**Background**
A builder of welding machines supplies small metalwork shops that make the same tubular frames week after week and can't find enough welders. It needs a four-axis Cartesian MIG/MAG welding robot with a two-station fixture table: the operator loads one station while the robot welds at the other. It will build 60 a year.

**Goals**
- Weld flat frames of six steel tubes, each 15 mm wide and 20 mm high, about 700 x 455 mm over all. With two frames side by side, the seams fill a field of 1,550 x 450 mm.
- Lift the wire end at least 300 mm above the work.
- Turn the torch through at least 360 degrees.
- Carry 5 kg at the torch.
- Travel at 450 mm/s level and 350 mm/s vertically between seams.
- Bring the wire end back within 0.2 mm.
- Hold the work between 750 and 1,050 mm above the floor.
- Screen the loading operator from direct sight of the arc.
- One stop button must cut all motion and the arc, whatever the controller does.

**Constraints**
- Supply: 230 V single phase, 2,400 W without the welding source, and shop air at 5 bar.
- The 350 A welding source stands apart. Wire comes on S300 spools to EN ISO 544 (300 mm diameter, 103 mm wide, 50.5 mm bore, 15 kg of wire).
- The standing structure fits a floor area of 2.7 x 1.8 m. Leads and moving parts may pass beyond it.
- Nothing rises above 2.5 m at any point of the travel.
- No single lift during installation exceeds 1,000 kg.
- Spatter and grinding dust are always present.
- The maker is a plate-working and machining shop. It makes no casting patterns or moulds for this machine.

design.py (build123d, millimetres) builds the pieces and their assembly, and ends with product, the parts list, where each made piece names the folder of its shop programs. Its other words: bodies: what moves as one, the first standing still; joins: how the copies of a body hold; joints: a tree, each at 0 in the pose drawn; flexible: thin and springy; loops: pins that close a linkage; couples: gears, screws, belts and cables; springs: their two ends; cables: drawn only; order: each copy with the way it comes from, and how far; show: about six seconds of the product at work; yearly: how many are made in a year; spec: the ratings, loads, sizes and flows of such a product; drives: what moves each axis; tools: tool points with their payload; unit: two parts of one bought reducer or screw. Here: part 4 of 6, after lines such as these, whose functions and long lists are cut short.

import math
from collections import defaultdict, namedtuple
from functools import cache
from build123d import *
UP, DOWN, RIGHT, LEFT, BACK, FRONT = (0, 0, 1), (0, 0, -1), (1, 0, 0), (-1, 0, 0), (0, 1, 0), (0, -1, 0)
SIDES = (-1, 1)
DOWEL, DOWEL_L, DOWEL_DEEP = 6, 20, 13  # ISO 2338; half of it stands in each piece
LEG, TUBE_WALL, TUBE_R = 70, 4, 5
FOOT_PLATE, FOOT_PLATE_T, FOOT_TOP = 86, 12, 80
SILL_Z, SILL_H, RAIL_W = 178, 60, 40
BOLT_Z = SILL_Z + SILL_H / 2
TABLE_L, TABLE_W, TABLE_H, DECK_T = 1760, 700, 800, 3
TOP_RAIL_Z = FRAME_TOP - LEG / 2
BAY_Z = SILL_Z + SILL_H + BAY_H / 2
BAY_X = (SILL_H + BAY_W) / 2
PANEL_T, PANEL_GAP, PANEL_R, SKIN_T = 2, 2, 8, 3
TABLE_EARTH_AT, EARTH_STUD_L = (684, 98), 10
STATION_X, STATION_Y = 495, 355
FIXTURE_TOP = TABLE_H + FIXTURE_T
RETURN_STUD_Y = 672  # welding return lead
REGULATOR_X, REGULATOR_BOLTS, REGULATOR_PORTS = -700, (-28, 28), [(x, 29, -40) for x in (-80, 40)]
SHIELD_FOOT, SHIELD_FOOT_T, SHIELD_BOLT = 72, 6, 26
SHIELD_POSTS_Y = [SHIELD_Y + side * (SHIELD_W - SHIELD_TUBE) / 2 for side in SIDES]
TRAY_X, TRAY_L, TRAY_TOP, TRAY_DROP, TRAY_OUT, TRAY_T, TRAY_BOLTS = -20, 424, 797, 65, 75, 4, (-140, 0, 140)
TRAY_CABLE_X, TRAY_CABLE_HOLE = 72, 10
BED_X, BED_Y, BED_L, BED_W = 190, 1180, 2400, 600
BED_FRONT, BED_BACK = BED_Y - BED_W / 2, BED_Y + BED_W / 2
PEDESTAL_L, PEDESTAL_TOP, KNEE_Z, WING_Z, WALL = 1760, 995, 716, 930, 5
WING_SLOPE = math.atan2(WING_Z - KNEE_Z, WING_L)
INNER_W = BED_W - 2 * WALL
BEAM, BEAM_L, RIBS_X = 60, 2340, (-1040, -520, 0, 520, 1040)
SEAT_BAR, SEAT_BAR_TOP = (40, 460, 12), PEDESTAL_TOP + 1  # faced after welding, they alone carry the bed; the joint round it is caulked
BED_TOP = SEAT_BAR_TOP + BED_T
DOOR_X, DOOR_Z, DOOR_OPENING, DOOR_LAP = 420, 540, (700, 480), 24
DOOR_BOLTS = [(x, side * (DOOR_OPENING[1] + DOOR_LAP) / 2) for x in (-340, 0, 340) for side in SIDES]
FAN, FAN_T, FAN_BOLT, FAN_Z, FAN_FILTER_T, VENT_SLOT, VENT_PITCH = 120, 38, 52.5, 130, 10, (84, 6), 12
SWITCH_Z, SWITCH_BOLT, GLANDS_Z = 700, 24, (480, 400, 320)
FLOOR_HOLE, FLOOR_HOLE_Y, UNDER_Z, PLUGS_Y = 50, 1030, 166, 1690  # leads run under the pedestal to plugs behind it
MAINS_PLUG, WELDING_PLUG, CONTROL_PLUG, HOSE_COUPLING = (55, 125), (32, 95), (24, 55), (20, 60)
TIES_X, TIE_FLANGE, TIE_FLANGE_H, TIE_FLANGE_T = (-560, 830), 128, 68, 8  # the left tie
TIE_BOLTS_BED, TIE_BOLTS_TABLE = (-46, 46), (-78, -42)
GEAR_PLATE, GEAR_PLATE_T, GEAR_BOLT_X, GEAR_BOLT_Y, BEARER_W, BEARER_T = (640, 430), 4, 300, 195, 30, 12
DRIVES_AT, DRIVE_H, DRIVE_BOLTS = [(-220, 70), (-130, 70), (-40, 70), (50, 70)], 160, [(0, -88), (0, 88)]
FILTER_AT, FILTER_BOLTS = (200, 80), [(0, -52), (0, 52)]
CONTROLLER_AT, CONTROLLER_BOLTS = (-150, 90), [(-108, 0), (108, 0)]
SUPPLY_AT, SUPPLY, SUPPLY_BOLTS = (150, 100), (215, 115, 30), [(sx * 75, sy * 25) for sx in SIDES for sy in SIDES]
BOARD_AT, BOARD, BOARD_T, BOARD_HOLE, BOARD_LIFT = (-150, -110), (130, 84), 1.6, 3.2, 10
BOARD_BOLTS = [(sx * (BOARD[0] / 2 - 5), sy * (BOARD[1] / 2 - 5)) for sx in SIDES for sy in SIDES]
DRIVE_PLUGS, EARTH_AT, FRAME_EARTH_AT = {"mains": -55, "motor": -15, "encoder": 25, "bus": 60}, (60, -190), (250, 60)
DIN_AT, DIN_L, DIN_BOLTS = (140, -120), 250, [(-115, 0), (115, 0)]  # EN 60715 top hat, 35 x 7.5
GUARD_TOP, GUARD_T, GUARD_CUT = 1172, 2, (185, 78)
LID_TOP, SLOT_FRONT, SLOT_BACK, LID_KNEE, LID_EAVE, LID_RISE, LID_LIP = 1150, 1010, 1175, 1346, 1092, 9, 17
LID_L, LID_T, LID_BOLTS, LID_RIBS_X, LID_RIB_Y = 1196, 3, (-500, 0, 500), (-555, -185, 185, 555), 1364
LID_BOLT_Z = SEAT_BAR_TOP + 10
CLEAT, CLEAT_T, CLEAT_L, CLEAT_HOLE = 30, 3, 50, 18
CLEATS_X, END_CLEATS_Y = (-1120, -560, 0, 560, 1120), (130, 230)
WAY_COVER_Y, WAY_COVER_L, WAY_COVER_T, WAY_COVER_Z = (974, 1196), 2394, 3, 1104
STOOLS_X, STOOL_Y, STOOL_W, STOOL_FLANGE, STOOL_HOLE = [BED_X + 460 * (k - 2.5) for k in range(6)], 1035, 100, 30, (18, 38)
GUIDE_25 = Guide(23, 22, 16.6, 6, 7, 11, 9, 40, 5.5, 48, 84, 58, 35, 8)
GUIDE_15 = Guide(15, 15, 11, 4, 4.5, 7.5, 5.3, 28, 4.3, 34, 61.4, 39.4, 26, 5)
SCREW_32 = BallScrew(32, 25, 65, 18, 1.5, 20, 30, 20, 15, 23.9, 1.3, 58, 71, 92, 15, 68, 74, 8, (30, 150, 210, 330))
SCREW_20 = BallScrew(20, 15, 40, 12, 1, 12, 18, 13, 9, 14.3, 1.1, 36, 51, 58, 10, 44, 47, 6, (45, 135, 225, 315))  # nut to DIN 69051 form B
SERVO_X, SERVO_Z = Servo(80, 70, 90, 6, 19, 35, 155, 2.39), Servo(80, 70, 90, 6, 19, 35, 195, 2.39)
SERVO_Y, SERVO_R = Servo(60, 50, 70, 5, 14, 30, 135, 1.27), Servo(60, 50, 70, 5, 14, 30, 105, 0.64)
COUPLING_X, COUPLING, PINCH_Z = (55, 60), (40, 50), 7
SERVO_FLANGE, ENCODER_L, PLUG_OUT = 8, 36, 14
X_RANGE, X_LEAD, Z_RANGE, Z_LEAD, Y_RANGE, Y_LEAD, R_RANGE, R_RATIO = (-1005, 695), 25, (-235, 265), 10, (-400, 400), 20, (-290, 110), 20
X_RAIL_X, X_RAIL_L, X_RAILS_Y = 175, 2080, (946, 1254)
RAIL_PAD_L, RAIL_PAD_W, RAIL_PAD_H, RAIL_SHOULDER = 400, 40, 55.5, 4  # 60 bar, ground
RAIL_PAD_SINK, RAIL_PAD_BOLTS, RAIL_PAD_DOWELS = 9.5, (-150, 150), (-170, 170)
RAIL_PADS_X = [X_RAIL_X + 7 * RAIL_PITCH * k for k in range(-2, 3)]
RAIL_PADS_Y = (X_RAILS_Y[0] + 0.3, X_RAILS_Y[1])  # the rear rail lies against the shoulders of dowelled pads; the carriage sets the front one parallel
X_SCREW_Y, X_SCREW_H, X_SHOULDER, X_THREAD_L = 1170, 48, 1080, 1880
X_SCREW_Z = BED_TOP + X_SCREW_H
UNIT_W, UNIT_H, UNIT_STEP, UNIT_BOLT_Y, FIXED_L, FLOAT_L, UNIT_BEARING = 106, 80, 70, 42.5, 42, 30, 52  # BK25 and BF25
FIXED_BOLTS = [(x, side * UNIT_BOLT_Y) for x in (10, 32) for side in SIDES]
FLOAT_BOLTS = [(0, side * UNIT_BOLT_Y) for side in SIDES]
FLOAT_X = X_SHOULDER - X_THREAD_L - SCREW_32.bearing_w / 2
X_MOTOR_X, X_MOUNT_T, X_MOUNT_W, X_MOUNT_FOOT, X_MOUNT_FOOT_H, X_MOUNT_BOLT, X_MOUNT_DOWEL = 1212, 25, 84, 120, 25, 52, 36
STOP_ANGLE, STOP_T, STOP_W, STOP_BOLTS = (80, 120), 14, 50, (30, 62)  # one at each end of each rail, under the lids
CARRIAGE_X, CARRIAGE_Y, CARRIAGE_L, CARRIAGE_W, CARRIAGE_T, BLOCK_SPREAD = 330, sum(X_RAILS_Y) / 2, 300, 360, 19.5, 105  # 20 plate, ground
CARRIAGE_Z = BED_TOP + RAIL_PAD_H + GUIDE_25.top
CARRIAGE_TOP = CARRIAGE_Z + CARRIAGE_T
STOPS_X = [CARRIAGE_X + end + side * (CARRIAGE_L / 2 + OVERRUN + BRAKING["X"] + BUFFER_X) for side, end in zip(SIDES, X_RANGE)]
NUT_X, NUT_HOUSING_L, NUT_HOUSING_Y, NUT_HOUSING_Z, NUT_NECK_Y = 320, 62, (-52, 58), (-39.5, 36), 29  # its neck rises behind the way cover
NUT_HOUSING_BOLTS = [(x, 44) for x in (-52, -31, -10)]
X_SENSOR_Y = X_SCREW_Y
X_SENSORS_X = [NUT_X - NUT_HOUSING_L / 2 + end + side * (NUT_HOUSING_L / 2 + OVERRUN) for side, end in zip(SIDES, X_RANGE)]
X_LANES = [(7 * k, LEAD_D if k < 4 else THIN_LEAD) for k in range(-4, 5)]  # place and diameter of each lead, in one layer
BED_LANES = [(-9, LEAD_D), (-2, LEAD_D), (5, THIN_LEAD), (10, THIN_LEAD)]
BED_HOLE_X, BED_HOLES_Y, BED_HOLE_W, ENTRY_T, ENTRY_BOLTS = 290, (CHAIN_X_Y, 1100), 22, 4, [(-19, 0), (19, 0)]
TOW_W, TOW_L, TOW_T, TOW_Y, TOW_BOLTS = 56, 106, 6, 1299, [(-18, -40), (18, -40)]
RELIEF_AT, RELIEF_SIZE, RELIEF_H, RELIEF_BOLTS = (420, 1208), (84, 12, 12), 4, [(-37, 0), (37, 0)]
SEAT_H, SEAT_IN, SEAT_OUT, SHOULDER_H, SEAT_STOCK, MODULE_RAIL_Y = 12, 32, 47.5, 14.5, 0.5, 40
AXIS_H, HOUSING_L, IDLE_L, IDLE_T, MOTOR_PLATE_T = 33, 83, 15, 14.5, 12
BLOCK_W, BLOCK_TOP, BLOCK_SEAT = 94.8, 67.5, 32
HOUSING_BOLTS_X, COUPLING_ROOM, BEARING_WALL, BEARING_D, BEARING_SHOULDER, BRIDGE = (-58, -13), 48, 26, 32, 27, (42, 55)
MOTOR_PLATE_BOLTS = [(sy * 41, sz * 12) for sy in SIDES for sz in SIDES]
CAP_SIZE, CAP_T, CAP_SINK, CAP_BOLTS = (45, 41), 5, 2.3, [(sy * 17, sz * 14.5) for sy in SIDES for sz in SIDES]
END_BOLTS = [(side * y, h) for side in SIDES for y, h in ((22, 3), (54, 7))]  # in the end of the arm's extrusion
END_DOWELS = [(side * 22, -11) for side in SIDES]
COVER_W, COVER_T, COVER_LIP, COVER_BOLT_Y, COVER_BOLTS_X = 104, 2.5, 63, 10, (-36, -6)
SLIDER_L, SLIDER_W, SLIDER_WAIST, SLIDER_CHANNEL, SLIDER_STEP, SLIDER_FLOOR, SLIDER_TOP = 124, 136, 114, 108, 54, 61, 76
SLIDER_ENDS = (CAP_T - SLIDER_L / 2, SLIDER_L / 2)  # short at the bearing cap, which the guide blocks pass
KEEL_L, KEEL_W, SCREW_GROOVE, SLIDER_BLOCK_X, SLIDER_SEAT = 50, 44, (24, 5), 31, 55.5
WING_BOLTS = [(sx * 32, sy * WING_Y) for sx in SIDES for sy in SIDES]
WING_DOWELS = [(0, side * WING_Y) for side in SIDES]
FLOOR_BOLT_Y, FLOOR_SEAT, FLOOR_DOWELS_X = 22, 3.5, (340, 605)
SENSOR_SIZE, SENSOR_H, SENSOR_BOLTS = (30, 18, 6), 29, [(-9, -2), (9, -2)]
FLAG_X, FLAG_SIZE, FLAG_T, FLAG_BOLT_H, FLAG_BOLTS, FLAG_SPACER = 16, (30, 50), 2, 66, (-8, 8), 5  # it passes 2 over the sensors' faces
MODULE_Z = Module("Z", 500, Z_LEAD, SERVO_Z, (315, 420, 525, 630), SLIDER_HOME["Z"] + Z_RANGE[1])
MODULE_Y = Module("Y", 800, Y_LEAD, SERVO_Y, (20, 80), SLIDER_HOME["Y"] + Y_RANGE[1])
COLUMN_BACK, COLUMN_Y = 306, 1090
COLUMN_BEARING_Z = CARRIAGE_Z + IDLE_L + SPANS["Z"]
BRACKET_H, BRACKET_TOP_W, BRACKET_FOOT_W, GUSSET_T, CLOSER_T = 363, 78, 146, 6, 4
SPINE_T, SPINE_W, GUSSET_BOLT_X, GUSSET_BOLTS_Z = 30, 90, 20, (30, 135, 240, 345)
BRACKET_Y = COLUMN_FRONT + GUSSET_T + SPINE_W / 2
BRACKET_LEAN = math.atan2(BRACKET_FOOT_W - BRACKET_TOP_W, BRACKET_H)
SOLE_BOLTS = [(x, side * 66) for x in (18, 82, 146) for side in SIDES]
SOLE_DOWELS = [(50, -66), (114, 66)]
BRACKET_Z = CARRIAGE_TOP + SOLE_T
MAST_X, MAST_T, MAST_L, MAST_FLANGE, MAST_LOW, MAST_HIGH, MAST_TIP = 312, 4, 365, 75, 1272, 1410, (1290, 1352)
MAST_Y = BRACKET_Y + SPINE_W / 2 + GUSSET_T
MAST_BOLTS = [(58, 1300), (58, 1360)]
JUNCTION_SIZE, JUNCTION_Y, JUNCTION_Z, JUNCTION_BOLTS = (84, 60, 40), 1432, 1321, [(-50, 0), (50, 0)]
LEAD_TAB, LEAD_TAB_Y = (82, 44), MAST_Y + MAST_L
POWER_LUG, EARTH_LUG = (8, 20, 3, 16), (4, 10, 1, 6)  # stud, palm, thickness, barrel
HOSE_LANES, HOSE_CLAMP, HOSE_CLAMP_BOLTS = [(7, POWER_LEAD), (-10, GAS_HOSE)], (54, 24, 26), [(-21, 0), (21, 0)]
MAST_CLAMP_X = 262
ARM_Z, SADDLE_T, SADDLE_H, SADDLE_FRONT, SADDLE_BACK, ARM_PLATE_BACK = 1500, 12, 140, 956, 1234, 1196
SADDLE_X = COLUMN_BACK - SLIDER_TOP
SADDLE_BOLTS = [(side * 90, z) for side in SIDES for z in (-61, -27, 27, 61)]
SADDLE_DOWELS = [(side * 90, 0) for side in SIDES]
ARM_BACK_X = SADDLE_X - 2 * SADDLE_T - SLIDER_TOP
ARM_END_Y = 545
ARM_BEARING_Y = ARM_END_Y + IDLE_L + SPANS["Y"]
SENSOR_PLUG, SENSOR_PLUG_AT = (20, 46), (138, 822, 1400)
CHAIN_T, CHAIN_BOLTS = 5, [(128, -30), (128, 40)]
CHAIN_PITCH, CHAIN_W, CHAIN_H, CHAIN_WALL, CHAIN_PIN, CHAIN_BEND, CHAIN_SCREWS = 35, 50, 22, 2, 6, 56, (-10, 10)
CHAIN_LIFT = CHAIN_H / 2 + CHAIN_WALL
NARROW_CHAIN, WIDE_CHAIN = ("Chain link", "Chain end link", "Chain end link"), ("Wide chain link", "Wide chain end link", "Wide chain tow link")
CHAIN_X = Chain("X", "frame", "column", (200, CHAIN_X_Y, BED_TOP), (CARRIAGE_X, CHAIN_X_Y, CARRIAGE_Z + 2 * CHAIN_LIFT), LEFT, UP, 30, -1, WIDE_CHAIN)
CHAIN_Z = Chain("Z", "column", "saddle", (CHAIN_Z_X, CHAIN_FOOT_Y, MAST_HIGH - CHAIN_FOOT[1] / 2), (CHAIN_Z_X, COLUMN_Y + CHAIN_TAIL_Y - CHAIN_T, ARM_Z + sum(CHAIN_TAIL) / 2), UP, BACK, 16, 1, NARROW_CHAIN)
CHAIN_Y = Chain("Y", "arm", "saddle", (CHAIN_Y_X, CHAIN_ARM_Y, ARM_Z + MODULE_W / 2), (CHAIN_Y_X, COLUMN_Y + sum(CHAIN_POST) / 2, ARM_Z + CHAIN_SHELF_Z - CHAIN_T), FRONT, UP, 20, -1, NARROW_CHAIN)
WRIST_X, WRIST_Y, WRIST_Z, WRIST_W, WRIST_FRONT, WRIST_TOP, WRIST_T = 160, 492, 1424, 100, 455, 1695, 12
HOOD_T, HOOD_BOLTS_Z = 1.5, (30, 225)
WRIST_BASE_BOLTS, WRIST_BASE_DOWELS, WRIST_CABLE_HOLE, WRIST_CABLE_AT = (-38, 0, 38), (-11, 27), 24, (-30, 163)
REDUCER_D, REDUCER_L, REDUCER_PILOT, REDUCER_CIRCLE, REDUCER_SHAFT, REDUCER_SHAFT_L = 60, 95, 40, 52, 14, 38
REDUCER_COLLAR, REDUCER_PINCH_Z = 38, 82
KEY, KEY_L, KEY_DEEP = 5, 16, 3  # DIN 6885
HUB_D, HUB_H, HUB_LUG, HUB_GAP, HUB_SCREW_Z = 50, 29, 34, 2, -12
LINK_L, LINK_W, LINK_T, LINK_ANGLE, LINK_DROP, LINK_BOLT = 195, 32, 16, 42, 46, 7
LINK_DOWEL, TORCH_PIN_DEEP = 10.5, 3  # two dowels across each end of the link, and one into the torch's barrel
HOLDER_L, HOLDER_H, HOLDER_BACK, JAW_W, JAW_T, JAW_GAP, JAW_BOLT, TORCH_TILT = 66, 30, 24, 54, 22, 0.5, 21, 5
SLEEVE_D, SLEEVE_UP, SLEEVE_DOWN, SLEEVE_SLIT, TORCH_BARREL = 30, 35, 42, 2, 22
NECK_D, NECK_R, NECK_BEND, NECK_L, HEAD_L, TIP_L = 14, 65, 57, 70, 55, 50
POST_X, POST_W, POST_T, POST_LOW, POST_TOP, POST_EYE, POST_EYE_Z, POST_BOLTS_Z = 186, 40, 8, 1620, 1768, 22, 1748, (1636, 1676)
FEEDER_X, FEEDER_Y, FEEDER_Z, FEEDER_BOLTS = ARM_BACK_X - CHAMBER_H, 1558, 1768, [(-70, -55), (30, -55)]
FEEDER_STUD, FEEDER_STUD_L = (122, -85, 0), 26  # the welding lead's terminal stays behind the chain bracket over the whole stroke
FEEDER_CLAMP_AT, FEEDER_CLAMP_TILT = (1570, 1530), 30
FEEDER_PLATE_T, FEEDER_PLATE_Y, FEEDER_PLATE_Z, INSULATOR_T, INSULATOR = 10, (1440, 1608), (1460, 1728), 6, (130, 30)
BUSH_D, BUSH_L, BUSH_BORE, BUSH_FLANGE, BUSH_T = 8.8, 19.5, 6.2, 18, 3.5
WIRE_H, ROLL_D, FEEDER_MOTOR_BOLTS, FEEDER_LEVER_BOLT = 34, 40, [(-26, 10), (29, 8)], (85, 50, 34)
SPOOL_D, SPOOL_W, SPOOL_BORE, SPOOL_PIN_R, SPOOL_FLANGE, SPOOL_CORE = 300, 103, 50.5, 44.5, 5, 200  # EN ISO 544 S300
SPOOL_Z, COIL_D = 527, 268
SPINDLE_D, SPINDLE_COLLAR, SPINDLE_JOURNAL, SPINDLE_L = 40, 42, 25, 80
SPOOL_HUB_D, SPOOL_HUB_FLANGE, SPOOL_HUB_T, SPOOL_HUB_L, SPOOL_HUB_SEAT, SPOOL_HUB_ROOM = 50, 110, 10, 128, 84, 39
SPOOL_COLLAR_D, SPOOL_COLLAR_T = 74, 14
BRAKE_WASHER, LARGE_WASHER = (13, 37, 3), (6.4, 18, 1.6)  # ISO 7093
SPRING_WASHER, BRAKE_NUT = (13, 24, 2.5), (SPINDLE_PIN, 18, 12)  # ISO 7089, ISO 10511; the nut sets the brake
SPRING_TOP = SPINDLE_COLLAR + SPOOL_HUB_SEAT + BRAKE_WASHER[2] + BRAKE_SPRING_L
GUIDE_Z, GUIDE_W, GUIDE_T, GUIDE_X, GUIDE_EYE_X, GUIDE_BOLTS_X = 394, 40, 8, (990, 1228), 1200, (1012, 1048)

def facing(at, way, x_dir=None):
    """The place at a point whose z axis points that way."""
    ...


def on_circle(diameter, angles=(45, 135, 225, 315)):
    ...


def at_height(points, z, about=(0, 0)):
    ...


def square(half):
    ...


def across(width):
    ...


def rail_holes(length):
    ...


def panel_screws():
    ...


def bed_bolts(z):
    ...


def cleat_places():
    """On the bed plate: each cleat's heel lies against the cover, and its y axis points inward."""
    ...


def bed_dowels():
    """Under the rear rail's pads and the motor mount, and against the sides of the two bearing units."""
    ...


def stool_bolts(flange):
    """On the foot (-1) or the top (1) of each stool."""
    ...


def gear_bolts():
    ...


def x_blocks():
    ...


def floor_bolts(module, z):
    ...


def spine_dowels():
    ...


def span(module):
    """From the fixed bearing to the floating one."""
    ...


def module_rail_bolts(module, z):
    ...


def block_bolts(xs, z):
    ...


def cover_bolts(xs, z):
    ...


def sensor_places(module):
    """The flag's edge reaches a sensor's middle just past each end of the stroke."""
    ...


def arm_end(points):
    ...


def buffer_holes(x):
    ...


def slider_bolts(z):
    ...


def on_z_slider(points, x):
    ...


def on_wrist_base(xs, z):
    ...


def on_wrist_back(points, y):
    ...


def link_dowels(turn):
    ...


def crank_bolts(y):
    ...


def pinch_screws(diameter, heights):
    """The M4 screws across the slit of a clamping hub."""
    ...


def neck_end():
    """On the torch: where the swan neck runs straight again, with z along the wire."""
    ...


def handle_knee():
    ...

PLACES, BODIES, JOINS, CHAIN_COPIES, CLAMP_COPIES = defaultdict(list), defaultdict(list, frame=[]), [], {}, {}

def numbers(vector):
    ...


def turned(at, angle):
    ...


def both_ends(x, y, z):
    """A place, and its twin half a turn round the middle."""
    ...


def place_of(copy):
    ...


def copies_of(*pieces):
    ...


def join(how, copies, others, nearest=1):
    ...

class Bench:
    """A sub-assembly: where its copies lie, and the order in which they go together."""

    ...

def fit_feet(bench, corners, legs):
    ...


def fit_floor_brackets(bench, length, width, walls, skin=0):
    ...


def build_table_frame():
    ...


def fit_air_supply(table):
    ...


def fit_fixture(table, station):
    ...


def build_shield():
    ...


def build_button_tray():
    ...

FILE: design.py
def build_table():
    table = build_table_frame()
    table.put("Rail grommet", [facing((side * TRAY_CABLE_X, RAIL_W - TABLE_W / 2, TOP_RAIL_Z), BACK) for side in SIDES], BACK, 20)
    fit_air_supply(table)
    for station in SIDES:
        fit_fixture(table, station)
    studs = [(station * STATION_X, RETURN_STUD_Y - TABLE_W / 2) for station in SIDES]
    table.put("Return lug", [turned((x, y, FIXTURE_TOP), math.copysign(90, x)) for x, y in studs])  # lug seats, locator seats, feet and notches are bare steel
    table.screw(8, 16, at_height(studs, FIXTURE_TOP + 3), UP)
    shield_bolts = [(side * SHIELD_BOLT, y - TABLE_W / 2) for side in SIDES for y in SHIELD_POSTS_Y]
    table.rivet_nuts(6, at_height(shield_bolts, TABLE_H), UP, "Front top rail", "Shield bearer")
    table.mount(build_shield())
    table.screw(6, 25, at_height(shield_bolts, TABLE_H + SHIELD_FOOT_T), UP)
    for x in (-BAY_X, BAY_X):
        for bay, way in zip(both_ends(x, -TABLE_W / 2, BAY_Z), (FRONT, BACK)):
            table.put("Table panel", [bay], way)
            table.screw(6, 8, [(bay * Location(point)).position for point in panel_screws()], way, "Button")
    table.put("Filter regulator", [(REGULATOR_X, TABLE_W / 2, TOP_RAIL_Z)], BACK)
    table.screw(4, 8, [(REGULATOR_X + x, TABLE_W / 2 + 3, TOP_RAIL_Z) for x in REGULATOR_BOLTS], BACK)
    table.rivet_nuts(6, [(TRAY_X + x, -TABLE_W / 2, TOP_RAIL_Z) for x in TRAY_BOLTS], FRONT, "Front top rail")
    table.mount(build_button_tray(), FRONT)
    table.screw(6, 25, [(TRAY_X + x, -TABLE_W / 2 - TRAY_T, TOP_RAIL_Z) for x in TRAY_BOLTS], FRONT, "Button")
    table.put("Tray grommet", [facing((side * TRAY_CABLE_X, -TABLE_W / 2 - TRAY_T, TOP_RAIL_Z), FRONT) for side in SIDES], FRONT, 20)
    table.rivet_nuts(8, [(x + bolt, TABLE_W / 2, BOLT_Z) for x in TIES_X for bolt in TIE_BOLTS_TABLE], BACK, "Rear sill")
    fit_floor_brackets(table, TABLE_L, TABLE_W, ["End sill"], SKIN_T)
    earth = table.seen_from(facing((TABLE_L / 2 + SKIN_T, *TABLE_EARTH_AT), RIGHT))
    join("weld", earth.put("Earth stud"), copies_of("Table end skin"))
    earth.put("Earth lug", [(0, 0, 1)])
    earth.put("Earth nut", [(0, 0, 2)])
    return table


def build_pedestal():
    base = Bench("pedestal", Location((BED_X, BED_Y, 0)))
    corners = [(x, y) for x in across(PEDESTAL_L - LEG) for y in across(BED_W - LEG)]
    floor = base.put("Pedestal floor", [(0, 0, SILL_Z)])
    front = base.put("Front wall", [(0, -BED_W / 2, 0)], FRONT)
    posts = base.put("Pedestal post", [(x, y, SILL_Z + WALL) for x in across(PEDESTAL_L - 2 * WALL - BEAM) for y in across(INNER_W - BEAM)], UP, 850)
    join("weld", base.put("Plate bearer", [facing((side * DOOR_X + x, WALL - BED_W / 2, DOOR_Z), BACK) for side in SIDES for x in across(2 * GEAR_BOLT_X)], BACK), front)
    walls = front + base.put("Rear wall", [(0, BED_W / 2, 0)], BACK)
    right, left = both_ends(PEDESTAL_L / 2, 0, 0)
    ends = base.put("Right end wall", [right], RIGHT, 340) + base.put("Left end wall", [left], LEFT, 340)
    bellies = base.put("Wing belly", [end * Location((0, 0, KNEE_Z), (0, -math.degrees(WING_SLOPE), 0)) for end in (right, left)], UP, 300)
    tips = base.put("Wing end", both_ends(BED_L / 2, 0, PEDESTAL_TOP), UP, 80)
    beams = base.put("Bed beam", [(0, y, PEDESTAL_TOP - BEAM / 2) for y in across(INNER_W - BEAM)], UP, 80)
    ribs = base.put("Bed rib", [(x, 0, SEAT_BAR_TOP - SEAT_BAR[2] - BEAM / 2) for x in RIBS_X], UP, 80)
    join("weld", base.put("Seat bar", [(x, 0, SEAT_BAR_TOP) for x in RIBS_X]), ribs)
    legs = base.put("Pedestal leg", at_height(corners, FOOT_TOP), DOWN)
    join("weld", walls + ends + posts + legs, floor)
    join("weld", ends + bellies + tips, walls, 2)
    join("weld", posts, ends)
    join("weld", posts, beams)
    join("weld", posts + beams, walls)
    join("weld", ribs, beams, 2)
    fit_feet(base, corners, legs)
    base.rivet_nuts(8, [(x + bolt - BED_X, -BED_W / 2, BOLT_Z) for x in TIES_X for bolt in TIE_BOLTS_BED], FRONT, "Front wall")
    fit_floor_brackets(base, PEDESTAL_L, BED_W, ["Left end wall", "Right end wall"])
    return base


def fit_servo(bench, axis, servo, place, way, length, coupling=None):
    """The motor, with its coupling already on its shaft, and its four screws."""
    motor = Bench(f"{axis} motor", bench.origin, bench.body)
    _, rotor = motor.unit({f"{axis} servo": None, f"{axis} servo rotor": f"{axis} rotor"}, place)
    if coupling:
        at, (diameter, long) = coupling
        hub = motor.put(f"{axis} coupling", [at], [-v for v in way], body=f"{axis} rotor")
        join("clamp", hub, [rotor, f"{axis} ball screw-1"], 2)
        pinch(motor, axis, hub[0], diameter, long - PINCH_Z)
    bench.mount(motor, way)
    bench.screw(servo.bolt, length, [(place * Location(point)).position for point in at_height(on_circle(servo.circle), SERVO_FLANGE)], way)
    if coupling:
        pinch(bench, axis, hub[0], diameter, PINCH_Z)
    return rotor


def pinch(bench, axis, hub, diameter, height):
    bench.seen_from(place_of(hub)).screw(4, 12, pinch_screws(diameter, [height]), BACK, body=f"{axis} rotor")


def fit_x_axis(robot):
    rails_z = BED_TOP + RAIL_PAD_H
    bed = robot.put("Bed plate", [(BED_X, BED_Y, BED_TOP)])
    robot.screw(8, 30, [(BED_X + x, BED_Y + y, z) for x, y, z in bed_bolts(BED_TOP)], UP)
    robot.dowels(at_height(bed_dowels(), BED_TOP), UP, bed)
    robot.put("Rail pad", [(x, y, BED_TOP) for y in RAIL_PADS_Y for x in RAIL_PADS_X])
    robot.screw(8, 60, [(x + bolt, y, rails_z - RAIL_PAD_SINK) for y in RAIL_PADS_Y for x in RAIL_PADS_X for bolt in RAIL_PAD_BOLTS], UP)
    robot.put("X rail", [(X_RAIL_X, y, rails_z) for y in X_RAILS_Y])
    robot.screw(6, 25, [(X_RAIL_X + x, y, rails_z + GUIDE_25.height - GUIDE_25.sink) for y in RAIL_PADS_Y for x in rail_holes(X_RAIL_L)], UP)
    robot.put("X guide block", at_height(x_blocks(), rails_z), RIGHT, 1050, "column")
    robot.put("Limit sensor", [turned((x, X_SENSOR_Y, BED_TOP), 90) for x in X_SENSORS_X])
    robot.screw(3, 8, [(x - v, X_SENSOR_Y + u, BED_TOP + 3) for x in X_SENSORS_X for u, v in SENSOR_BOLTS], UP)
    for piece, y, lanes in zip(("Chain cable entry", "Bed cable entry"), BED_HOLES_Y, (X_LANES, BED_LANES)):
        robot.put(piece, [(BED_HOLE_X, y, BED_TOP)])
        robot.screw(4, 10, at_height(ENTRY_BOLTS, BED_TOP + ENTRY_T, (BED_HOLE_X, y)), UP, "Button")

    def along(x, way=RIGHT):
        return facing((x, X_SCREW_Y, X_SCREW_Z), way)

    drive = Bench("X ball screw", body="X rotor")
    drive.step([drive.copy("X ball screw", along(X_SHOULDER, LEFT)), drive.copy("X ball nut", along(NUT_X), "column")])
    drive.put("Nut housing", [(NUT_X, X_SCREW_Y, X_SCREW_Z)], LEFT, 1150, "column")
    drive.screw(8, 30, [(NUT_X + SCREW_32.flange_t, X_SCREW_Y + y, X_SCREW_Z + z) for y, z in on_circle(SCREW_32.circle, SCREW_32.angles)], RIGHT, body="column")
    drive.step([drive.copy("Fixed bearing unit", (X_SHOULDER, X_SCREW_Y, BED_TOP), "frame"), drive.copy("Fixed unit inner rings", along(X_SHOULDER))], RIGHT, 110)
    drive.put("X lock nut", [along(X_SHOULDER + SCREW_32.journal_l - SCREW_32.thread_l)], RIGHT)
    drive.step([drive.copy("Floating bearing unit", (FLOAT_X, X_SCREW_Y, BED_TOP), "frame"), drive.copy("Floating unit inner ring", along(X_SHOULDER - X_THREAD_L, LEFT))], LEFT)
    drive.put("X circlip", [along(X_SHOULDER - X_THREAD_L - SCREW_32.bearing_w, LEFT)], LEFT, 30)
    robot.mount(drive)
    robot.screw(10, 70, [p for x, bolts in ((X_SHOULDER, FIXED_BOLTS), (FLOAT_X, FLOAT_BOLTS)) for p in at_height(bolts, BED_TOP + UNIT_STEP - 11, (x, X_SCREW_Y))], UP)
    robot.put("X motor mount", [(X_MOTOR_X, X_SCREW_Y, X_SCREW_Z)])
    robot.screw(8, 40, [(X_MOTOR_X - X_MOUNT_T / 2, X_SCREW_Y + side * X_MOUNT_BOLT, BED_TOP + X_MOUNT_FOOT_H) for side in SIDES], UP)
    fit_servo(robot, "X", SERVO_X, along(X_MOTOR_X) * Rot(0, 0, 180), RIGHT, 20, (along(X_SHOULDER + SCREW_32.journal_l + 1), COUPLING_X))
    robot.put("Way cover stool", [(x, STOOL_Y, BED_TOP) for x in STOOLS_X])
    robot.screw(6, 12, at_height(stool_bolts(-1), BED_TOP + WAY_COVER_T), UP)
    robot.put("Way cover", [(BED_X, STOOL_Y, WAY_COVER_Z)])
    robot.screw(4, 8, at_height(stool_bolts(1), WAY_COVER_Z + WAY_COVER_T), UP, "Button")

    carriage = Bench("carriage", body="column")
    plate = carriage.put("Carriage plate", [(CARRIAGE_X, CARRIAGE_Y, CARRIAGE_Z)])
    carriage.dowels(at_height(SOLE_DOWELS, CARRIAGE_TOP, (COLUMN_BACK, BRACKET_Y)), UP, plate)
    carriage.put("Chain tow plate", [(CARRIAGE_X, TOW_Y, CARRIAGE_Z - TOW_T)], DOWN)
    carriage.screw(6, 20, at_height(TOW_BOLTS, CARRIAGE_TOP - 6.5, (CARRIAGE_X, TOW_Y)), UP)
    carriage.put("Strain relief", [(*RELIEF_AT, CARRIAGE_TOP)])
    carriage.screw(4, 20, at_height(RELIEF_BOLTS, CARRIAGE_TOP + RELIEF_SIZE[2], RELIEF_AT), UP, "Button")
    robot.mount(carriage)
    robot.screw(6, 20, [p for at in x_blocks() for p in at_height(square(GUIDE_25.bolts / 2), CARRIAGE_TOP - 6.5, at)], UP, body="column")
    robot.screw(10, 25, at_height(NUT_HOUSING_BOLTS, CARRIAGE_TOP - 10.5, (NUT_X, X_SCREW_Y)), UP, body="column")
    for side, x in zip(SIDES, STOPS_X):
        robot.put("End stop", [turned((x, y, BED_TOP), 90 - side * 90) for y in X_RAILS_Y])
        robot.screw(8, 30, [(x + side * bolt, y, BED_TOP + STOP_T) for y in X_RAILS_Y for bolt in STOP_BOLTS], UP)
        robot.put("X buffer", [facing((x, y, CARRIAGE_Z + CARRIAGE_T / 2), (-side, 0, 0)) for y in X_RAILS_Y], (-side, 0, 0), 40)


def build_module(module, origin, fixed, moving):
    """A linear module without its cover strip."""
    axis, far, home = module.axis, span(module), module.slider
    nut_x, bearing_w = home + SLIDER_L / 2, SCREW_20.bearing_w

    def along(x, way=LEFT):
        return facing((x, 0, AXIS_H), way, FRONT if way == LEFT else BACK)

    unit = Bench(f"{axis} module", origin, fixed)
    unit.put(f"{axis} module body")
    unit.put(f"{axis} rail", [(far / 2, side * MODULE_RAIL_Y, SEAT_H) for side in SIDES])
    unit.screw(4, 16, module_rail_bolts(module, SEAT_H + GUIDE_15.height - GUIDE_15.sink), UP)
    unit.put(f"{axis} guide block", [(home + x, side * MODULE_RAIL_Y, SEAT_H) for x in across(2 * SLIDER_BLOCK_X) for side in SIDES], RIGHT, far - home + 100, moving)

    drive = Bench(f"{axis} ball screw", origin, f"{axis} rotor")
    drive.step([drive.copy(f"{axis} ball screw", along(0, RIGHT)), drive.copy(f"{axis} ball nut", along(nut_x, RIGHT), moving)])
    slider = Bench(f"{axis} slider", origin * Location((home, 0, 0)), moving)
    slider.dowels(at_height(WING_DOWELS, SLIDER_TOP), UP, slider.put("Slider"))
    drive.mount(slider, LEFT, nut_x + 80)
    drive.screw(6, 20, [(nut_x + SCREW_20.flange_t, y, AXIS_H + z) for y, z in on_circle(SCREW_20.circle)], RIGHT, "Button", moving)
    for piece, x, way in zip(("Short buffer", "Long buffer"), SLIDER_ENDS, (LEFT, RIGHT)):
        drive.put(piece, [facing(hole, way) for hole in buffer_holes(home + x)], way, 20, moving)
    drive.put("Bearing cap", [along(0, RIGHT)], LEFT, 80, fixed)
    for x in (0, -bearing_w):
        drive.unit({"Thrust bearing outer ring": fixed, "Thrust bearing inner ring": None}, along(x), LEFT, 80)
    drive.put("Bearing housing", way=LEFT, travel=80, body=fixed)
    drive.screw(4, 12, [(CAP_T - CAP_SINK, y, AXIS_H + z) for y, z in CAP_BOLTS], RIGHT, "Button", fixed)
    drive.put("Spacer sleeve", [along(-2 * bearing_w)], LEFT, 80)
    drive.put("Module lock nut", [along(SCREW_20.thread_l - SCREW_20.journal_l)], LEFT, 80)
    drive.unit({"Idle bearing outer ring": fixed, "Idle bearing inner ring": None}, along(far, RIGHT), RIGHT)
    drive.put("Module circlip", [along(far + bearing_w, RIGHT)], RIGHT, 30)
    unit.mount(drive)
    unit.screw(4, 20, [(home + x, y, z) for x, y, z in slider_bolts(SLIDER_SEAT)], UP, body=moving)
    unit.put("Idle block", [(far, 0, 0)], RIGHT)
    unit.screw(6, 30, block_bolts((*HOUSING_BOLTS_X, far + IDLE_L / 2), BLOCK_SEAT), UP)
    unit.put(f"{axis} motor plate", [along(-HOUSING_L)], LEFT)
    unit.screw(5, 16, [(6 - HOUSING_L - MOTOR_PLATE_T, y, AXIS_H + z) for y, z in MOTOR_PLATE_BOLTS], LEFT)
    fit_servo(unit, axis, module.servo, along(-HOUSING_L - MOTOR_PLATE_T), LEFT, 16, (along(-SCREW_20.journal_l - 1), COUPLING))
    unit.put("Limit sensor", sensor_places(module), BACK)
    unit.screw(3, 8, [(place * Location(point)).position for place in sensor_places(module) for point in at_height(SENSOR_BOLTS, 3)], BACK)
    unit.put("Flag spacer", [facing((home + FLAG_X + x, SLIDER_W / 2, FLAG_BOLT_H), BACK) for x in FLAG_BOLTS], BACK, body=moving)
    unit.put("Sensor flag", [facing((home + FLAG_X, SLIDER_W / 2 + FLAG_SPACER, FLAG_BOLT_H), BACK, LEFT)], BACK, body=moving)
    unit.screw(3, 12, [(home + FLAG_X + x, SLIDER_W / 2 + FLAG_SPACER + FLAG_T, FLAG_BOLT_H) for x in FLAG_BOLTS], BACK, body=moving)
    return unit


def close_module(unit, module, length):
    """The screws through the module's floor, and the strip that hides them."""
    unit.screw(6, length, floor_bolts(module, FLOOR_SEAT), UP)
    if module is MODULE_Z:  # its slider is wound up, clear of the screws
        unit.steps[-1]["aside"] = {copy: [0, 0, Z_RANGE[1] - SLIDER_L / 2] for copy in BODIES["saddle"]}
    unit.put(f"{module.axis} module cover")
    unit.screw(4, 10, cover_bolts((*COVER_BOLTS_X, span(module) + IDLE_L / 2), BLOCK_TOP + COVER_T), UP, "Button")


def build_column():
    bracket = Bench("column bracket", Location((COLUMN_BACK, BRACKET_Y, BRACKET_Z)), "column")
    sole, spine = bracket.put("Bracket sole"), bracket.put("Bracket spine")
    gussets = bracket.put("Front gusset", [(0, -SPINE_W / 2 - GUSSET_T, 0)], FRONT) + bracket.put("Rear gusset", [(0, SPINE_W / 2, 0)], BACK)
    for side, heights in zip(SIDES, (GUSSET_BOLTS_Z, GUSSET_BOLTS_Z[::3])):
        bracket.screw(6, 12, [(GUSSET_BOLT_X, side * (SPINE_W / 2 + GUSSET_T), z) for z in heights], (0, side, 0), "Button")
    back = bracket.put("Bracket back", [Location((BRACKET_FOOT_W, 0, 0), (0, -math.degrees(BRACKET_LEAN), 0))], RIGHT)
    join("weld", spine + gussets + back, sole)
    join("weld", back + bracket.put("Bracket cap", [(0, 0, BRACKET_H)]), gussets, 2)
    bracket.dowels(spine_dowels(), LEFT, spine)
    column = build_module(MODULE_Z, Z_MODULE_PLACE, "column", "saddle")
    column.mount(bracket, DOWN)
    close_module(column, MODULE_Z, 16)
    return column


def build_wrist():
    wrist = Bench("wrist", Location((WRIST_X, WRIST_Y, WRIST_Z)), "arm")
    wrist.dowels(on_wrist_base(WRIST_BASE_DOWELS, WRIST_T), UP, wrist.put("Wrist base plate"))
    sun = wrist.unit({"R reducer": None, "R reducer output": "crank", "R reducer input": "R rotor"}, (0, 0, WRIST_T))[2]
    wrist.screw(5, 16, at_height(on_circle(REDUCER_CIRCLE), 5.5), DOWN)
    join("clamp", [sun], [fit_servo(wrist, "R", SERVO_R, turned((0, 0, WRIST_T + REDUCER_L), 180), UP, 16)])
    pinch(wrist, "R", sun, REDUCER_COLLAR, REDUCER_PINCH_Z)
    hub_z = HUB_SCREW_Z - HUB_GAP
    wrist.put("Hub key", [(REDUCER_SHAFT / 2 - KEY_DEEP, 0, hub_z)], RIGHT, body="crank")
    hub = Bench("crank hub", wrist.origin * Location((0, 0, -HUB_GAP)), "crank")
    hub.dowels([(x, LINK_T / 2, z - LINK_DROP) for x, z in link_dowels(0)], FRONT, hub.put("Crank hub"))
    wrist.mount(hub, DOWN, 60)
    wrist.screw(6, 20, [(REDUCER_SHAFT / 2 + KEY - KEY_DEEP + 20, 0, hub_z)], RIGHT, body="crank")
    wrist.screw(6, 16, [(0, REDUCER_SHAFT / 2 + 16, hub_z)], BACK, "Set", "crank")
    return wrist


def build_crank():
    torch = Bench("torch", TORCH_PLACE, "crank")
    handle = torch.step([torch.copy("Torch handle"), torch.copy("Torch boot", handle_knee())])[:1]
    sleeve = torch.put("Torch sleeve", way=DOWN, travel=100)
    torch.step([torch.copy("Torch neck"), torch.copy("Torch head", neck_end() * Location((0, 0, NECK_L)))], DOWN)
    holder = Bench("torch holder", TORCH_PLACE, "crank")
    back = holder.put("Torch holder")
    holder.dowels([(x - HOLDER_L, LINK_T / 2, z) for x, z in link_dowels(TORCH_TILT)], FRONT, back)
    holder.dowels([(0, HOLDER_BACK, 0)], BACK, back, HOLDER_BACK - TORCH_BARREL / 2 + TORCH_PIN_DEEP)
    torch.mount(holder, BACK, 60)
    jaws = back + torch.put("Torch jaw", way=FRONT)
    torch.screw(5, 30, [(side * JAW_BOLT, 8 - JAW_T, 0) for side in SIDES], FRONT)
    join("clamp", jaws, sleeve)
    join("clamp", sleeve, handle)
    crank = Bench("crank", LINK_PLACE, "crank")
    crank.put("Crank link")
    crank.mount(torch, BACK)
    crank.screw(6, 20, crank_bolts(7 - LINK_T / 2)[2:], FRONT)
    return crank


def fit_hose_clamp(robot, place, length, body):
    clamp = robot.seen_from(place)
    clamp.put("Hose clamp", body=body)
    clamp.screw(5, length, at_height(HOSE_CLAMP_BOLTS, HOSE_CLAMP[2]), UP, body=body)


def fit_arm(robot):
    def on_saddle(points):
        return [(SADDLE_X + x, COLUMN_Y + y, ARM_Z + z) for x, y, z in points]

    plate = robot.put("Saddle plate", on_saddle([(0, 0, 0)]), LEFT, body="saddle")
    robot.screw(6, 16, on_saddle(on_z_slider(WING_BOLTS, 6.5 - SADDLE_T)), LEFT, body="saddle")
    robot.dowels(on_saddle([(-SADDLE_T, y, z) for y, z in SADDLE_DOWELS]), LEFT, plate, body="saddle")
    arm = build_module(MODULE_Y, Y_MODULE_PLACE, "arm", "saddle")
    arm.put("Feeder plate", [arm.origin.inverse() * Location((FEEDER_X, FEEDER_Y, FEEDER_Z))], DOWN)
    close_module(arm, MODULE_Y, 30)
    arm.dowels(arm_end(END_DOWELS), RIGHT, copies_of("Y module body"))
    arm.put("Arm plate", [arm.origin.inverse() * Location((SADDLE_X - SADDLE_T, COLUMN_Y, ARM_Z))], body="saddle")
    arm.screw(6, 16, at_height(WING_BOLTS, SLIDER_TOP + SADDLE_T - 6.5, (MODULE_Y.slider, 0)), UP, body="saddle")
    robot.mount(arm, LEFT)
    robot.screw(6, 16, on_saddle([(-6.5, y, z) for y, z in SADDLE_BOLTS]), RIGHT, body="saddle")
    robot.put("Chain bracket", on_saddle([(0, 0, 0)]), UP, 150, "saddle")
    robot.screw(5, 12, on_saddle([(CHAIN_T, y, z) for y, z in CHAIN_BOLTS]), RIGHT, body="saddle")

    floor = WRIST_Z + WRIST_T
    robot.put("Wrist back plate", [(WRIST_X, ARM_END_Y, floor)], FRONT, body="arm")
    robot.screw(6, 20, [(WRIST_X + x, ARM_END_Y + y, floor + z) for x, y, z in on_wrist_back(END_BOLTS, 6.5 - WRIST_T)], FRONT, body="arm")
    robot.mount(build_wrist(), path=[[0, 0, -DOWEL_L], [0, -100, 0]])
    robot.screw(5, 20, [(WRIST_X + x, WRIST_Y + y, WRIST_Z + z) for x, y, z in on_wrist_base(WRIST_BASE_BOLTS, 5.5)], DOWN, body="arm")
    robot.put("Cable post", [(POST_X, ARM_END_Y, POST_LOW)], BACK, body="arm")
    robot.screw(6, 16, [(POST_X, ARM_END_Y + POST_T, z) for z in POST_BOLTS_Z], BACK, body="arm")
    robot.put("Post grommet", [facing((POST_X, ARM_END_Y + POST_T, POST_EYE_Z), BACK)], BACK, 20, "arm")
    robot.put("Wrist hood", [(WRIST_X, WRIST_FRONT, floor)], FRONT, 110, "arm")
    for side in SIDES:
        robot.screw(4, 10, [(WRIST_X + side * WRIST_W / 2, ARM_END_Y - WRIST_T / 2, floor + z) for z in HOOD_BOLTS_Z], (side, 0, 0), "Button", "arm")
    crank = build_crank()
    robot.mount(crank, FRONT)
    robot.screw(6, 20, [crank.point(at) for at in crank_bolts(7 - LINK_T / 2)[:2]], FRONT, body="crank")

    robot.put("Feeder insulator", [FEEDER_PLACE], RIGHT, body="arm")
    robot.step([robot.copy(piece, FEEDER_PLACE, "arm") for piece in ("Feeder housing", "Feeder motor", "Feeder lever")]
               + [robot.copy("Feeder roll", FEEDER_PLACE * Location((0, -ROLL_D / 2, 0)), "feed roll")], UP, 100)
    feeder = robot.seen_from(FEEDER_PLACE)
    feeder.put("Feeder bush", at_height(FEEDER_BOLTS, 20), body="arm")
    feeder.put("Feeder washer", at_height(FEEDER_BOLTS, 20 + BUSH_T), body="arm")
    feeder.screw(6, 40, at_height(FEEDER_BOLTS, 20 + BUSH_T + LARGE_WASHER[2]), UP, body="arm")
    feeder.screw(6, 30, at_height(FEEDER_MOTOR_BOLTS, 20), UP, body="arm")
    feeder.screw(6, 40, [FEEDER_LEVER_BOLT], BACK, body="arm")
    stud = robot.seen_from(FEEDER_PLACE * facing(FEEDER_STUD, RIGHT, FRONT))
    stud.put("Feeder lug", body="arm")
    stud.put("Terminal nut", [(0, 0, POWER_LUG[2])], body="arm")
    fit_hose_clamp(robot, facing((FEEDER_X - FEEDER_PLATE_T, *FEEDER_CLAMP_AT), LEFT, (0, *on_circle(2, [270 - FEEDER_CLAMP_TILT])[0])), 35, "arm")
    robot.put("Sensor plug", [facing(SENSOR_PLUG_AT, BACK)], LEFT, body="arm")


def chain_plane(chain):
    """At the first pin, with x toward the bend and y toward the other strand."""
    heading, rising = Vector(chain.heading), Vector(chain.rising)
    return Plane(Vector(chain.foot) + heading * (CHAIN_PITCH / 2) + rising * CHAIN_LIFT, heading, heading.cross(rising))


def chain_links(chain, travel=0):
    """x, y and heading of each link, with the pins on two strands and a half circle."""
    head = chain_plane(chain).to_local_coords(Vector(chain.head))
    reach, radius = head.X + CHAIN_PITCH / 2 + chain.sense * travel, (head.Y - CHAIN_LIFT) / 2
    bend = (chain.links * CHAIN_PITCH - math.pi * radius + reach) / 2

    def pin(run):
        angle = min(max((run - bend) / radius, 0), math.pi)
        return min(run, bend) + radius * math.sin(angle) - max(run - bend - math.pi * radius, 0), radius * (1 - math.cos(angle))

    for _ in range(5):
        runs = [0]
        for _ in range(chain.links):
            runs.append(runs[-1] + CHAIN_PITCH)
            for _ in range(5):
                runs[-1] += CHAIN_PITCH - math.dist(pin(runs[-2]), pin(runs[-1]))
        pins = [pin(run) for run in runs]
        bend += (reach - pins[-1][0]) / 2
    return [(*a, abs(math.degrees(math.atan2(b[1] - a[1], b[0] - a[0])))) for a, b in zip(pins, pins[1:])] + [(reach, 2 * radius, 180)]


@cache
def chain_bends(chain, travel=0):
    headings = [0] + [heading for _, _, heading in chain_links(chain, travel)]
    return [b - a for a, b in zip(headings, headings[1:])]


def fit_chain(robot, chain):
    bench, links = robot.seen_from(Location(chain_plane(chain))), chain_links(chain)
    places = [turned((x, y, 0), heading) for x, y, heading in links]
    ends = [(chain.pieces[1], Location((-CHAIN_PITCH, 0, 0)), chain.fixed), (chain.pieces[2], places.pop(), chain.moving)]
    copies = [bench.copy(chain.pieces[0], place, f"{chain.axis} chain {n}") for n, place in enumerate(places, 1)]
    CHAIN_COPIES[chain.axis] = copies + [bench.copy(*end) for end in ends]
    robot.steps += [{"put": [copy], "in_place": "threaded"} for copy in (CHAIN_COPIES[chain.axis][-2], *copies, CHAIN_COPIES[chain.axis][-1])]
    for piece, place, body in ends:
        foot = 1 if piece == WIDE_CHAIN[2] else -1
        screws = [(CHAIN_PITCH / 2, foot * (CHAIN_H / 2 - CHAIN_WALL), z) for z in CHAIN_SCREWS]
        robot.seen_from(bench.origin * place).screw(4, 8 if chain is CHAIN_Z else 10, screws, (0, -foot, 0), "Button", body)


def fit_wire_supply(robot):
    def out(height, radius=0):
        return facing((BED_X + PEDESTAL_L / 2 + height, BED_Y + radius, SPOOL_Z), RIGHT)

    spool_foot, seat_top = SPINDLE_COLLAR + SPOOL_HUB_T, SPINDLE_COLLAR + SPOOL_HUB_SEAT + BRAKE_WASHER[2]
    robot.put("Spool hub", [out(SPINDLE_COLLAR)], RIGHT, 100, "spool")
    robot.screw(5, SPOOL_HUB_T, [out(spool_foot, SPOOL_PIN_R).position], RIGHT, body="spool")
    robot.put("Brake washer", [out(SPINDLE_COLLAR + SPOOL_HUB_SEAT)], RIGHT)
    robot.put("Brake spring", [out(seat_top)], RIGHT)
    robot.put("Spring washer", [out(SPRING_TOP)], RIGHT)
    robot.put("Brake nut", [out(SPRING_TOP + SPRING_WASHER[2])], RIGHT)
    robot.unit({"Wire spool": "spool", "Wire coil": "spool"}, out(spool_foot), RIGHT, 130)
    robot.put("Spool collar", [out(spool_foot + SPOOL_W)], RIGHT, body="spool")
    robot.screw(6, 12, [out(spool_foot + SPOOL_W + SPOOL_COLLAR_T / 2, SPOOL_COLLAR_D / 2).position], BACK, "Set", "spool")
    robot.put("Wire guide bar", [(GUIDE_EYE_X, BED_BACK, GUIDE_Z)], BACK)
    robot.screw(4, 12, [(x, BED_BACK + GUIDE_T, GUIDE_Z) for x in GUIDE_BOLTS_X], BACK)
    robot.put("Conduit nipple", [facing((GUIDE_EYE_X, BED_BACK + GUIDE_T, GUIDE_Z), BACK)], BACK)


def build_gear_plate(name, place, devices):
    plate = Bench(name.lower(), place)
    plate.put(name)
    rail = plate.put("DIN rail", [(*DIN_AT, 0)])
    plate.screw(4, 6, at_height(DIN_BOLTS, 1, DIN_AT), UP)
    for piece, x in devices:
        join("snap", plate.put(piece, [(DIN_AT[0] + x, DIN_AT[1], 0)]), rail)
    return plate

def fit_controls(robot):
    drives = build_gear_plate("Drive plate", DRIVE_PLATE_PLACE, (("Contactor", -70), ("Circuit breaker", 0), ("Terminal block", 70)))
    drives.put("Servo drive 750 W", at_height(DRIVES_AT[:2], 0))
    drives.put("Servo drive 400 W", at_height(DRIVES_AT[2:], 0))
    drives.put("Mains filter", [(*FILTER_AT, 0)])
    drives.screw(4, 8, [p for at in DRIVES_AT for p in at_height(DRIVE_BOLTS, 4, at)] + at_height(FILTER_BOLTS, 4, FILTER_AT), UP)
    drives.put("Earth lug", [turned((*EARTH_AT, 0), -90)])
    drives.screw(4, 6, [(*EARTH_AT, 1)], UP)
    controls = build_gear_plate("Control plate", CONTROL_PLATE_PLACE, (("Terminal block", -70), ("Terminal block", 0), ("Feeder breaker", 44), ("Safety relay", 70), ("Feed controller", 96)))
    controls.put("Motion controller", [(*CONTROLLER_AT, 0)])
    controls.screw(4, 8, at_height(CONTROLLER_BOLTS, 4, CONTROLLER_AT), UP)
    controls.put("Power supply", [(*SUPPLY_AT, 0)])
    controls.screw(4, 8, at_height(SUPPLY_BOLTS, -GEAR_PLATE_T, SUPPLY_AT), DOWN)
    controls.put("Standoff", at_height(BOARD_BOLTS, 0, BOARD_AT))
    controls.put("Relay board", [(*BOARD_AT, BOARD_LIFT)])
    controls.screw(3, 6, at_height(BOARD_BOLTS, BOARD_LIFT + BOARD_T, BOARD_AT), UP)
    for plate in (drives, controls):
        robot.mount(plate, BACK, 620)
        robot.screw(6, 12, [plate.point(at) for at in gear_bolts()], BACK)
    robot.put("Cable gland", [facing((BED_X, BED_BACK, z), BACK) for z in GLANDS_Z], BACK)
    for name, side in (("left door", -1), ("right door", 1)):
        door = Bench(name, facing((BED_X + side * DOOR_X, BED_BACK, DOOR_Z), BACK, LEFT))
        door.put("Rear door")
        door.unit({"Fan frame": None, "Fan rotor": None}, facing((0, FAN_Z, 0), DOWN), DOWN)
        door.put("Fan filter", [(0, FAN_Z, PANEL_T)])
        door.screw(4, 20, at_height(square(FAN_BOLT), PANEL_T + FAN_FILTER_T, (0, FAN_Z)), UP, "Button")
        robot.mount(door, BACK)
        robot.screw(5, 8, [door.point(at) for at in at_height(DOOR_BOLTS, PANEL_T)], BACK, "Button")


def fit_bed_cover(robot):
    cover = Bench("bed cover", Location((BED_X, BED_Y, BED_TOP)))
    front = cover.put("Cover front", [(0, -BED_W / 2, 0)])
    ends = cover.put("Cover end", [(x, -BED_W / 2, 0) for x in across(BED_L - GUARD_T)], BACK)
    cleats = cover.put("Cover cleat", cleat_places(), DOWN)
    lid = cover.put("Front lid", [(0, -BED_W / 2, LID_TOP + LID_RISE - BED_TOP)])
    join("weld", ends + lid + cleats[:len(CLEATS_X)], front)
    join("weld", cleats[len(CLEATS_X):], ends)
    join("weld", lid, ends, 2)
    robot.mount(cover, UP, 170)
    robot.screw(6, 16, [cover.point((place * Location((0, CLEAT_HOLE, CLEAT_T))).position) for place in cleat_places()], UP)
    for name, x in zip(("left lid", "right lid"), across(LID_L + 1)):
        rear = Bench(name, Location((BED_X + x, BED_BACK, 0)))
        sheet = rear.put("Rear lid", [(0, 0, LID_BOLT_Z)])
        join("weld", rear.put("Lid rib", [(rib, 0, BED_TOP) for rib in LID_RIBS_X], DOWN), sheet)
        robot.mount(rear, path=[[0, 10, LID_LIP], [0, 320, 0]])
        robot.screw(6, 12, [rear.point((bolt, LID_T, LID_BOLT_Z)) for bolt in LID_BOLTS], BACK, "Button")


def build_robot():
    robot = build_pedestal().seen_from(Location())
    switch = facing((BED_X, BED_BACK, SWITCH_Z), BACK, LEFT)
    robot.steps.append({"put": [robot.copy("Main switch body", switch)], "path": [[0, -100, 0], [150, 0, 0], [0, 0, 400]]})
    robot.put("Main switch knob", [switch], BACK)
    robot.screw(4, 20, [(BED_X + x, BED_BACK + 6, SWITCH_Z + z) for x, z in square(SWITCH_BOLT)], BACK)
    robot.put("Spool spindle", [facing((BED_X + PEDESTAL_L / 2, BED_Y, SPOOL_Z), RIGHT)], RIGHT)
    robot.screw(12, 25, [(BED_X + PEDESTAL_L / 2 - WALL, BED_Y, SPOOL_Z)], LEFT)
    robot.put("Floor grommet", [(0, FLOOR_HOLE_Y, SILL_Z + WALL)])
    earth = (BED_X + FRAME_EARTH_AT[0], BED_Y + FRAME_EARTH_AT[1])
    robot.put("Earth lug", [turned((*earth, SILL_Z + WALL), 180)])  # on a spot that is masked from the paint
    robot.screw(4, 6, [(*earth, SILL_Z + WALL + 1)], UP)
    fit_x_axis(robot)
    robot.mount(build_column())
    robot.screw(8, 30, at_height(SOLE_BOLTS, BRACKET_Z, (COLUMN_BACK, BRACKET_Y)), UP, body="column")
    fit_chain(robot, CHAIN_X)
    fit_bed_cover(robot)
    mast = Bench("cable mast", body="column")
    web = mast.put("Cable mast", [(MAST_X, MAST_Y, MAST_LOW)])
    join("weld", mast.put("Chain foot", [(MAST_X, *CHAIN_Z.foot[1:])], LEFT) + mast.put("Lead tab", [(MAST_X, LEAD_TAB_Y, JUNCTION_Z)], LEFT), web)
    robot.mount(mast, BACK)
    robot.screw(6, 10, [(MAST_X + x, MAST_Y + MAST_T, z) for x, z in MAST_BOLTS], BACK, body="column")
    robot.put("Junction box", [facing((MAST_X + MAST_T, JUNCTION_Y, JUNCTION_Z), RIGHT)], RIGHT, body="column")
    robot.screw(4, 8, [(MAST_X + MAST_T + 4, JUNCTION_Y + y, JUNCTION_Z + z) for y, z in JUNCTION_BOLTS], RIGHT, body="column")
    fit_hose_clamp(robot, facing((MAST_CLAMP_X, LEAD_TAB_Y, JUNCTION_Z), BACK), 30, "column")
    fit_arm(robot)
    fit_chain(robot, CHAIN_Z)
    fit_chain(robot, CHAIN_Y)
    fit_controls(robot)
    fit_wire_supply(robot)
    for name, x in zip(("left tie", "right tie"), TIES_X):
        tie = Bench(name, Location((x, 0, BOLT_Z)))
        bar = tie.put("Tie bar", [(0, (TABLE_W + BED_FRONT) / 2, 0)])
        join("weld", tie.put("Tie rear flange", [(0, BED_FRONT, 0)], BACK) + tie.put("Tie front flange", [(0, TABLE_W + TIE_FLANGE_T, 0)], FRONT), bar)
        robot.mount(tie, FRONT)
    robot.screw(8, 30, [(x + bolt, BED_FRONT - TIE_FLANGE_T, BOLT_Z) for x in TIES_X for bolt in TIE_BOLTS_BED], FRONT)
    robot.mount(build_table(), FRONT, 400)
    robot.screw(8, 30, [(x + bolt, TABLE_W + TIE_FLANGE_T, BOLT_Z) for x in TIES_X for bolt in TIE_BOLTS_TABLE], BACK)
    for piece, (diameter, _), xs in (("Mains plug", MAINS_PLUG, [BED_X]), ("Control plug", CONTROL_PLUG, [280, 100]), ("Hose coupling", HOSE_COUPLING, [380, -220]), ("Welding plug", WELDING_PLUG, [-140, -60])):
        robot.put(piece, [facing((x, PLUGS_Y, diameter / 2), BACK) for x in xs], BACK)
    return robot


Z_MODULE_PLACE = facing((COLUMN_BACK, COLUMN_Y, COLUMN_BEARING_Z), LEFT, DOWN)
Y_MODULE_PLACE = facing((ARM_BACK_X, ARM_BEARING_Y, ARM_Z), RIGHT, FRONT)
LINK_PLACE = Location((WRIST_X, WRIST_Y, WRIST_Z - HUB_GAP - LINK_DROP), (0, LINK_ANGLE, 0))
TORCH_PLACE = LINK_PLACE * Location((LINK_L, 0, 0), (0, TORCH_TILT - LINK_ANGLE, 0)) * Location((HOLDER_L, 0, 0))
FEEDER_PLACE = facing((FEEDER_X + INSULATOR_T, FEEDER_Y, FEEDER_Z), RIGHT)
CONTROL_PLATE_PLACE, DRIVE_PLATE_PLACE = [facing((BED_X + side * DOOR_X, BED_FRONT + WALL + BEARER_T + GEAR_PLATE_T, DOOR_Z), BACK, LEFT) for side in SIDES]
ROBOT = build_robot()


# ---------------------------------------------------------------- cables and hoses

BLACK, GREY_LEAD, RED, EARTH_WIRE = "black rubber", "#77797e plastic", "#8a2a22 plastic", "#9aa53c plastic"
LANES = [7 * (2.5 - k) for k in range(6)]  # across the Z and Y chains


def cable(diameter, finish, *runs):
    """Each run is a body and its points. A fourth entry in a point fixes the way the cable heads there."""
    stops = [(body, Vector(*point[:3]), point[3:]) for body, *points in runs for point in points]
    through = []
    for k, (body, at, way) in enumerate(stops):
        legs = [b[1] - a[1] for a, b in zip(stops[max(k - 1, 0):k + 1], stops[max(k, 1):k + 2])]
        heading = Vector(way[0]) if way else sum((leg.normalized() for leg in legs), Vector())
        through.append([body, [round(v, 1) for v in at], numbers(heading.normalized())])
    return {"d": diameter, "finish": finish, "through": through}


def on(copy, at, way):
    """A point of a piece, with a heading."""
    bench = Bench(copy, place_of(copy))
    return (*bench.point(at), bench.way(way))


def through_chain(chain, lane, backward=False):
    *links, foot, head = CHAIN_COPIES[chain.axis]
    bodies = [chain.fixed, *[f"{chain.axis} chain {n + 1}" for n in range(chain.links)], chain.moving]
    runs = [(body, on(copy, (CHAIN_PITCH / 2, 0, lane), LEFT if backward else RIGHT)) for body, copy in zip(bodies, [foot, *links, head])]
    return runs[::-1] if backward else runs
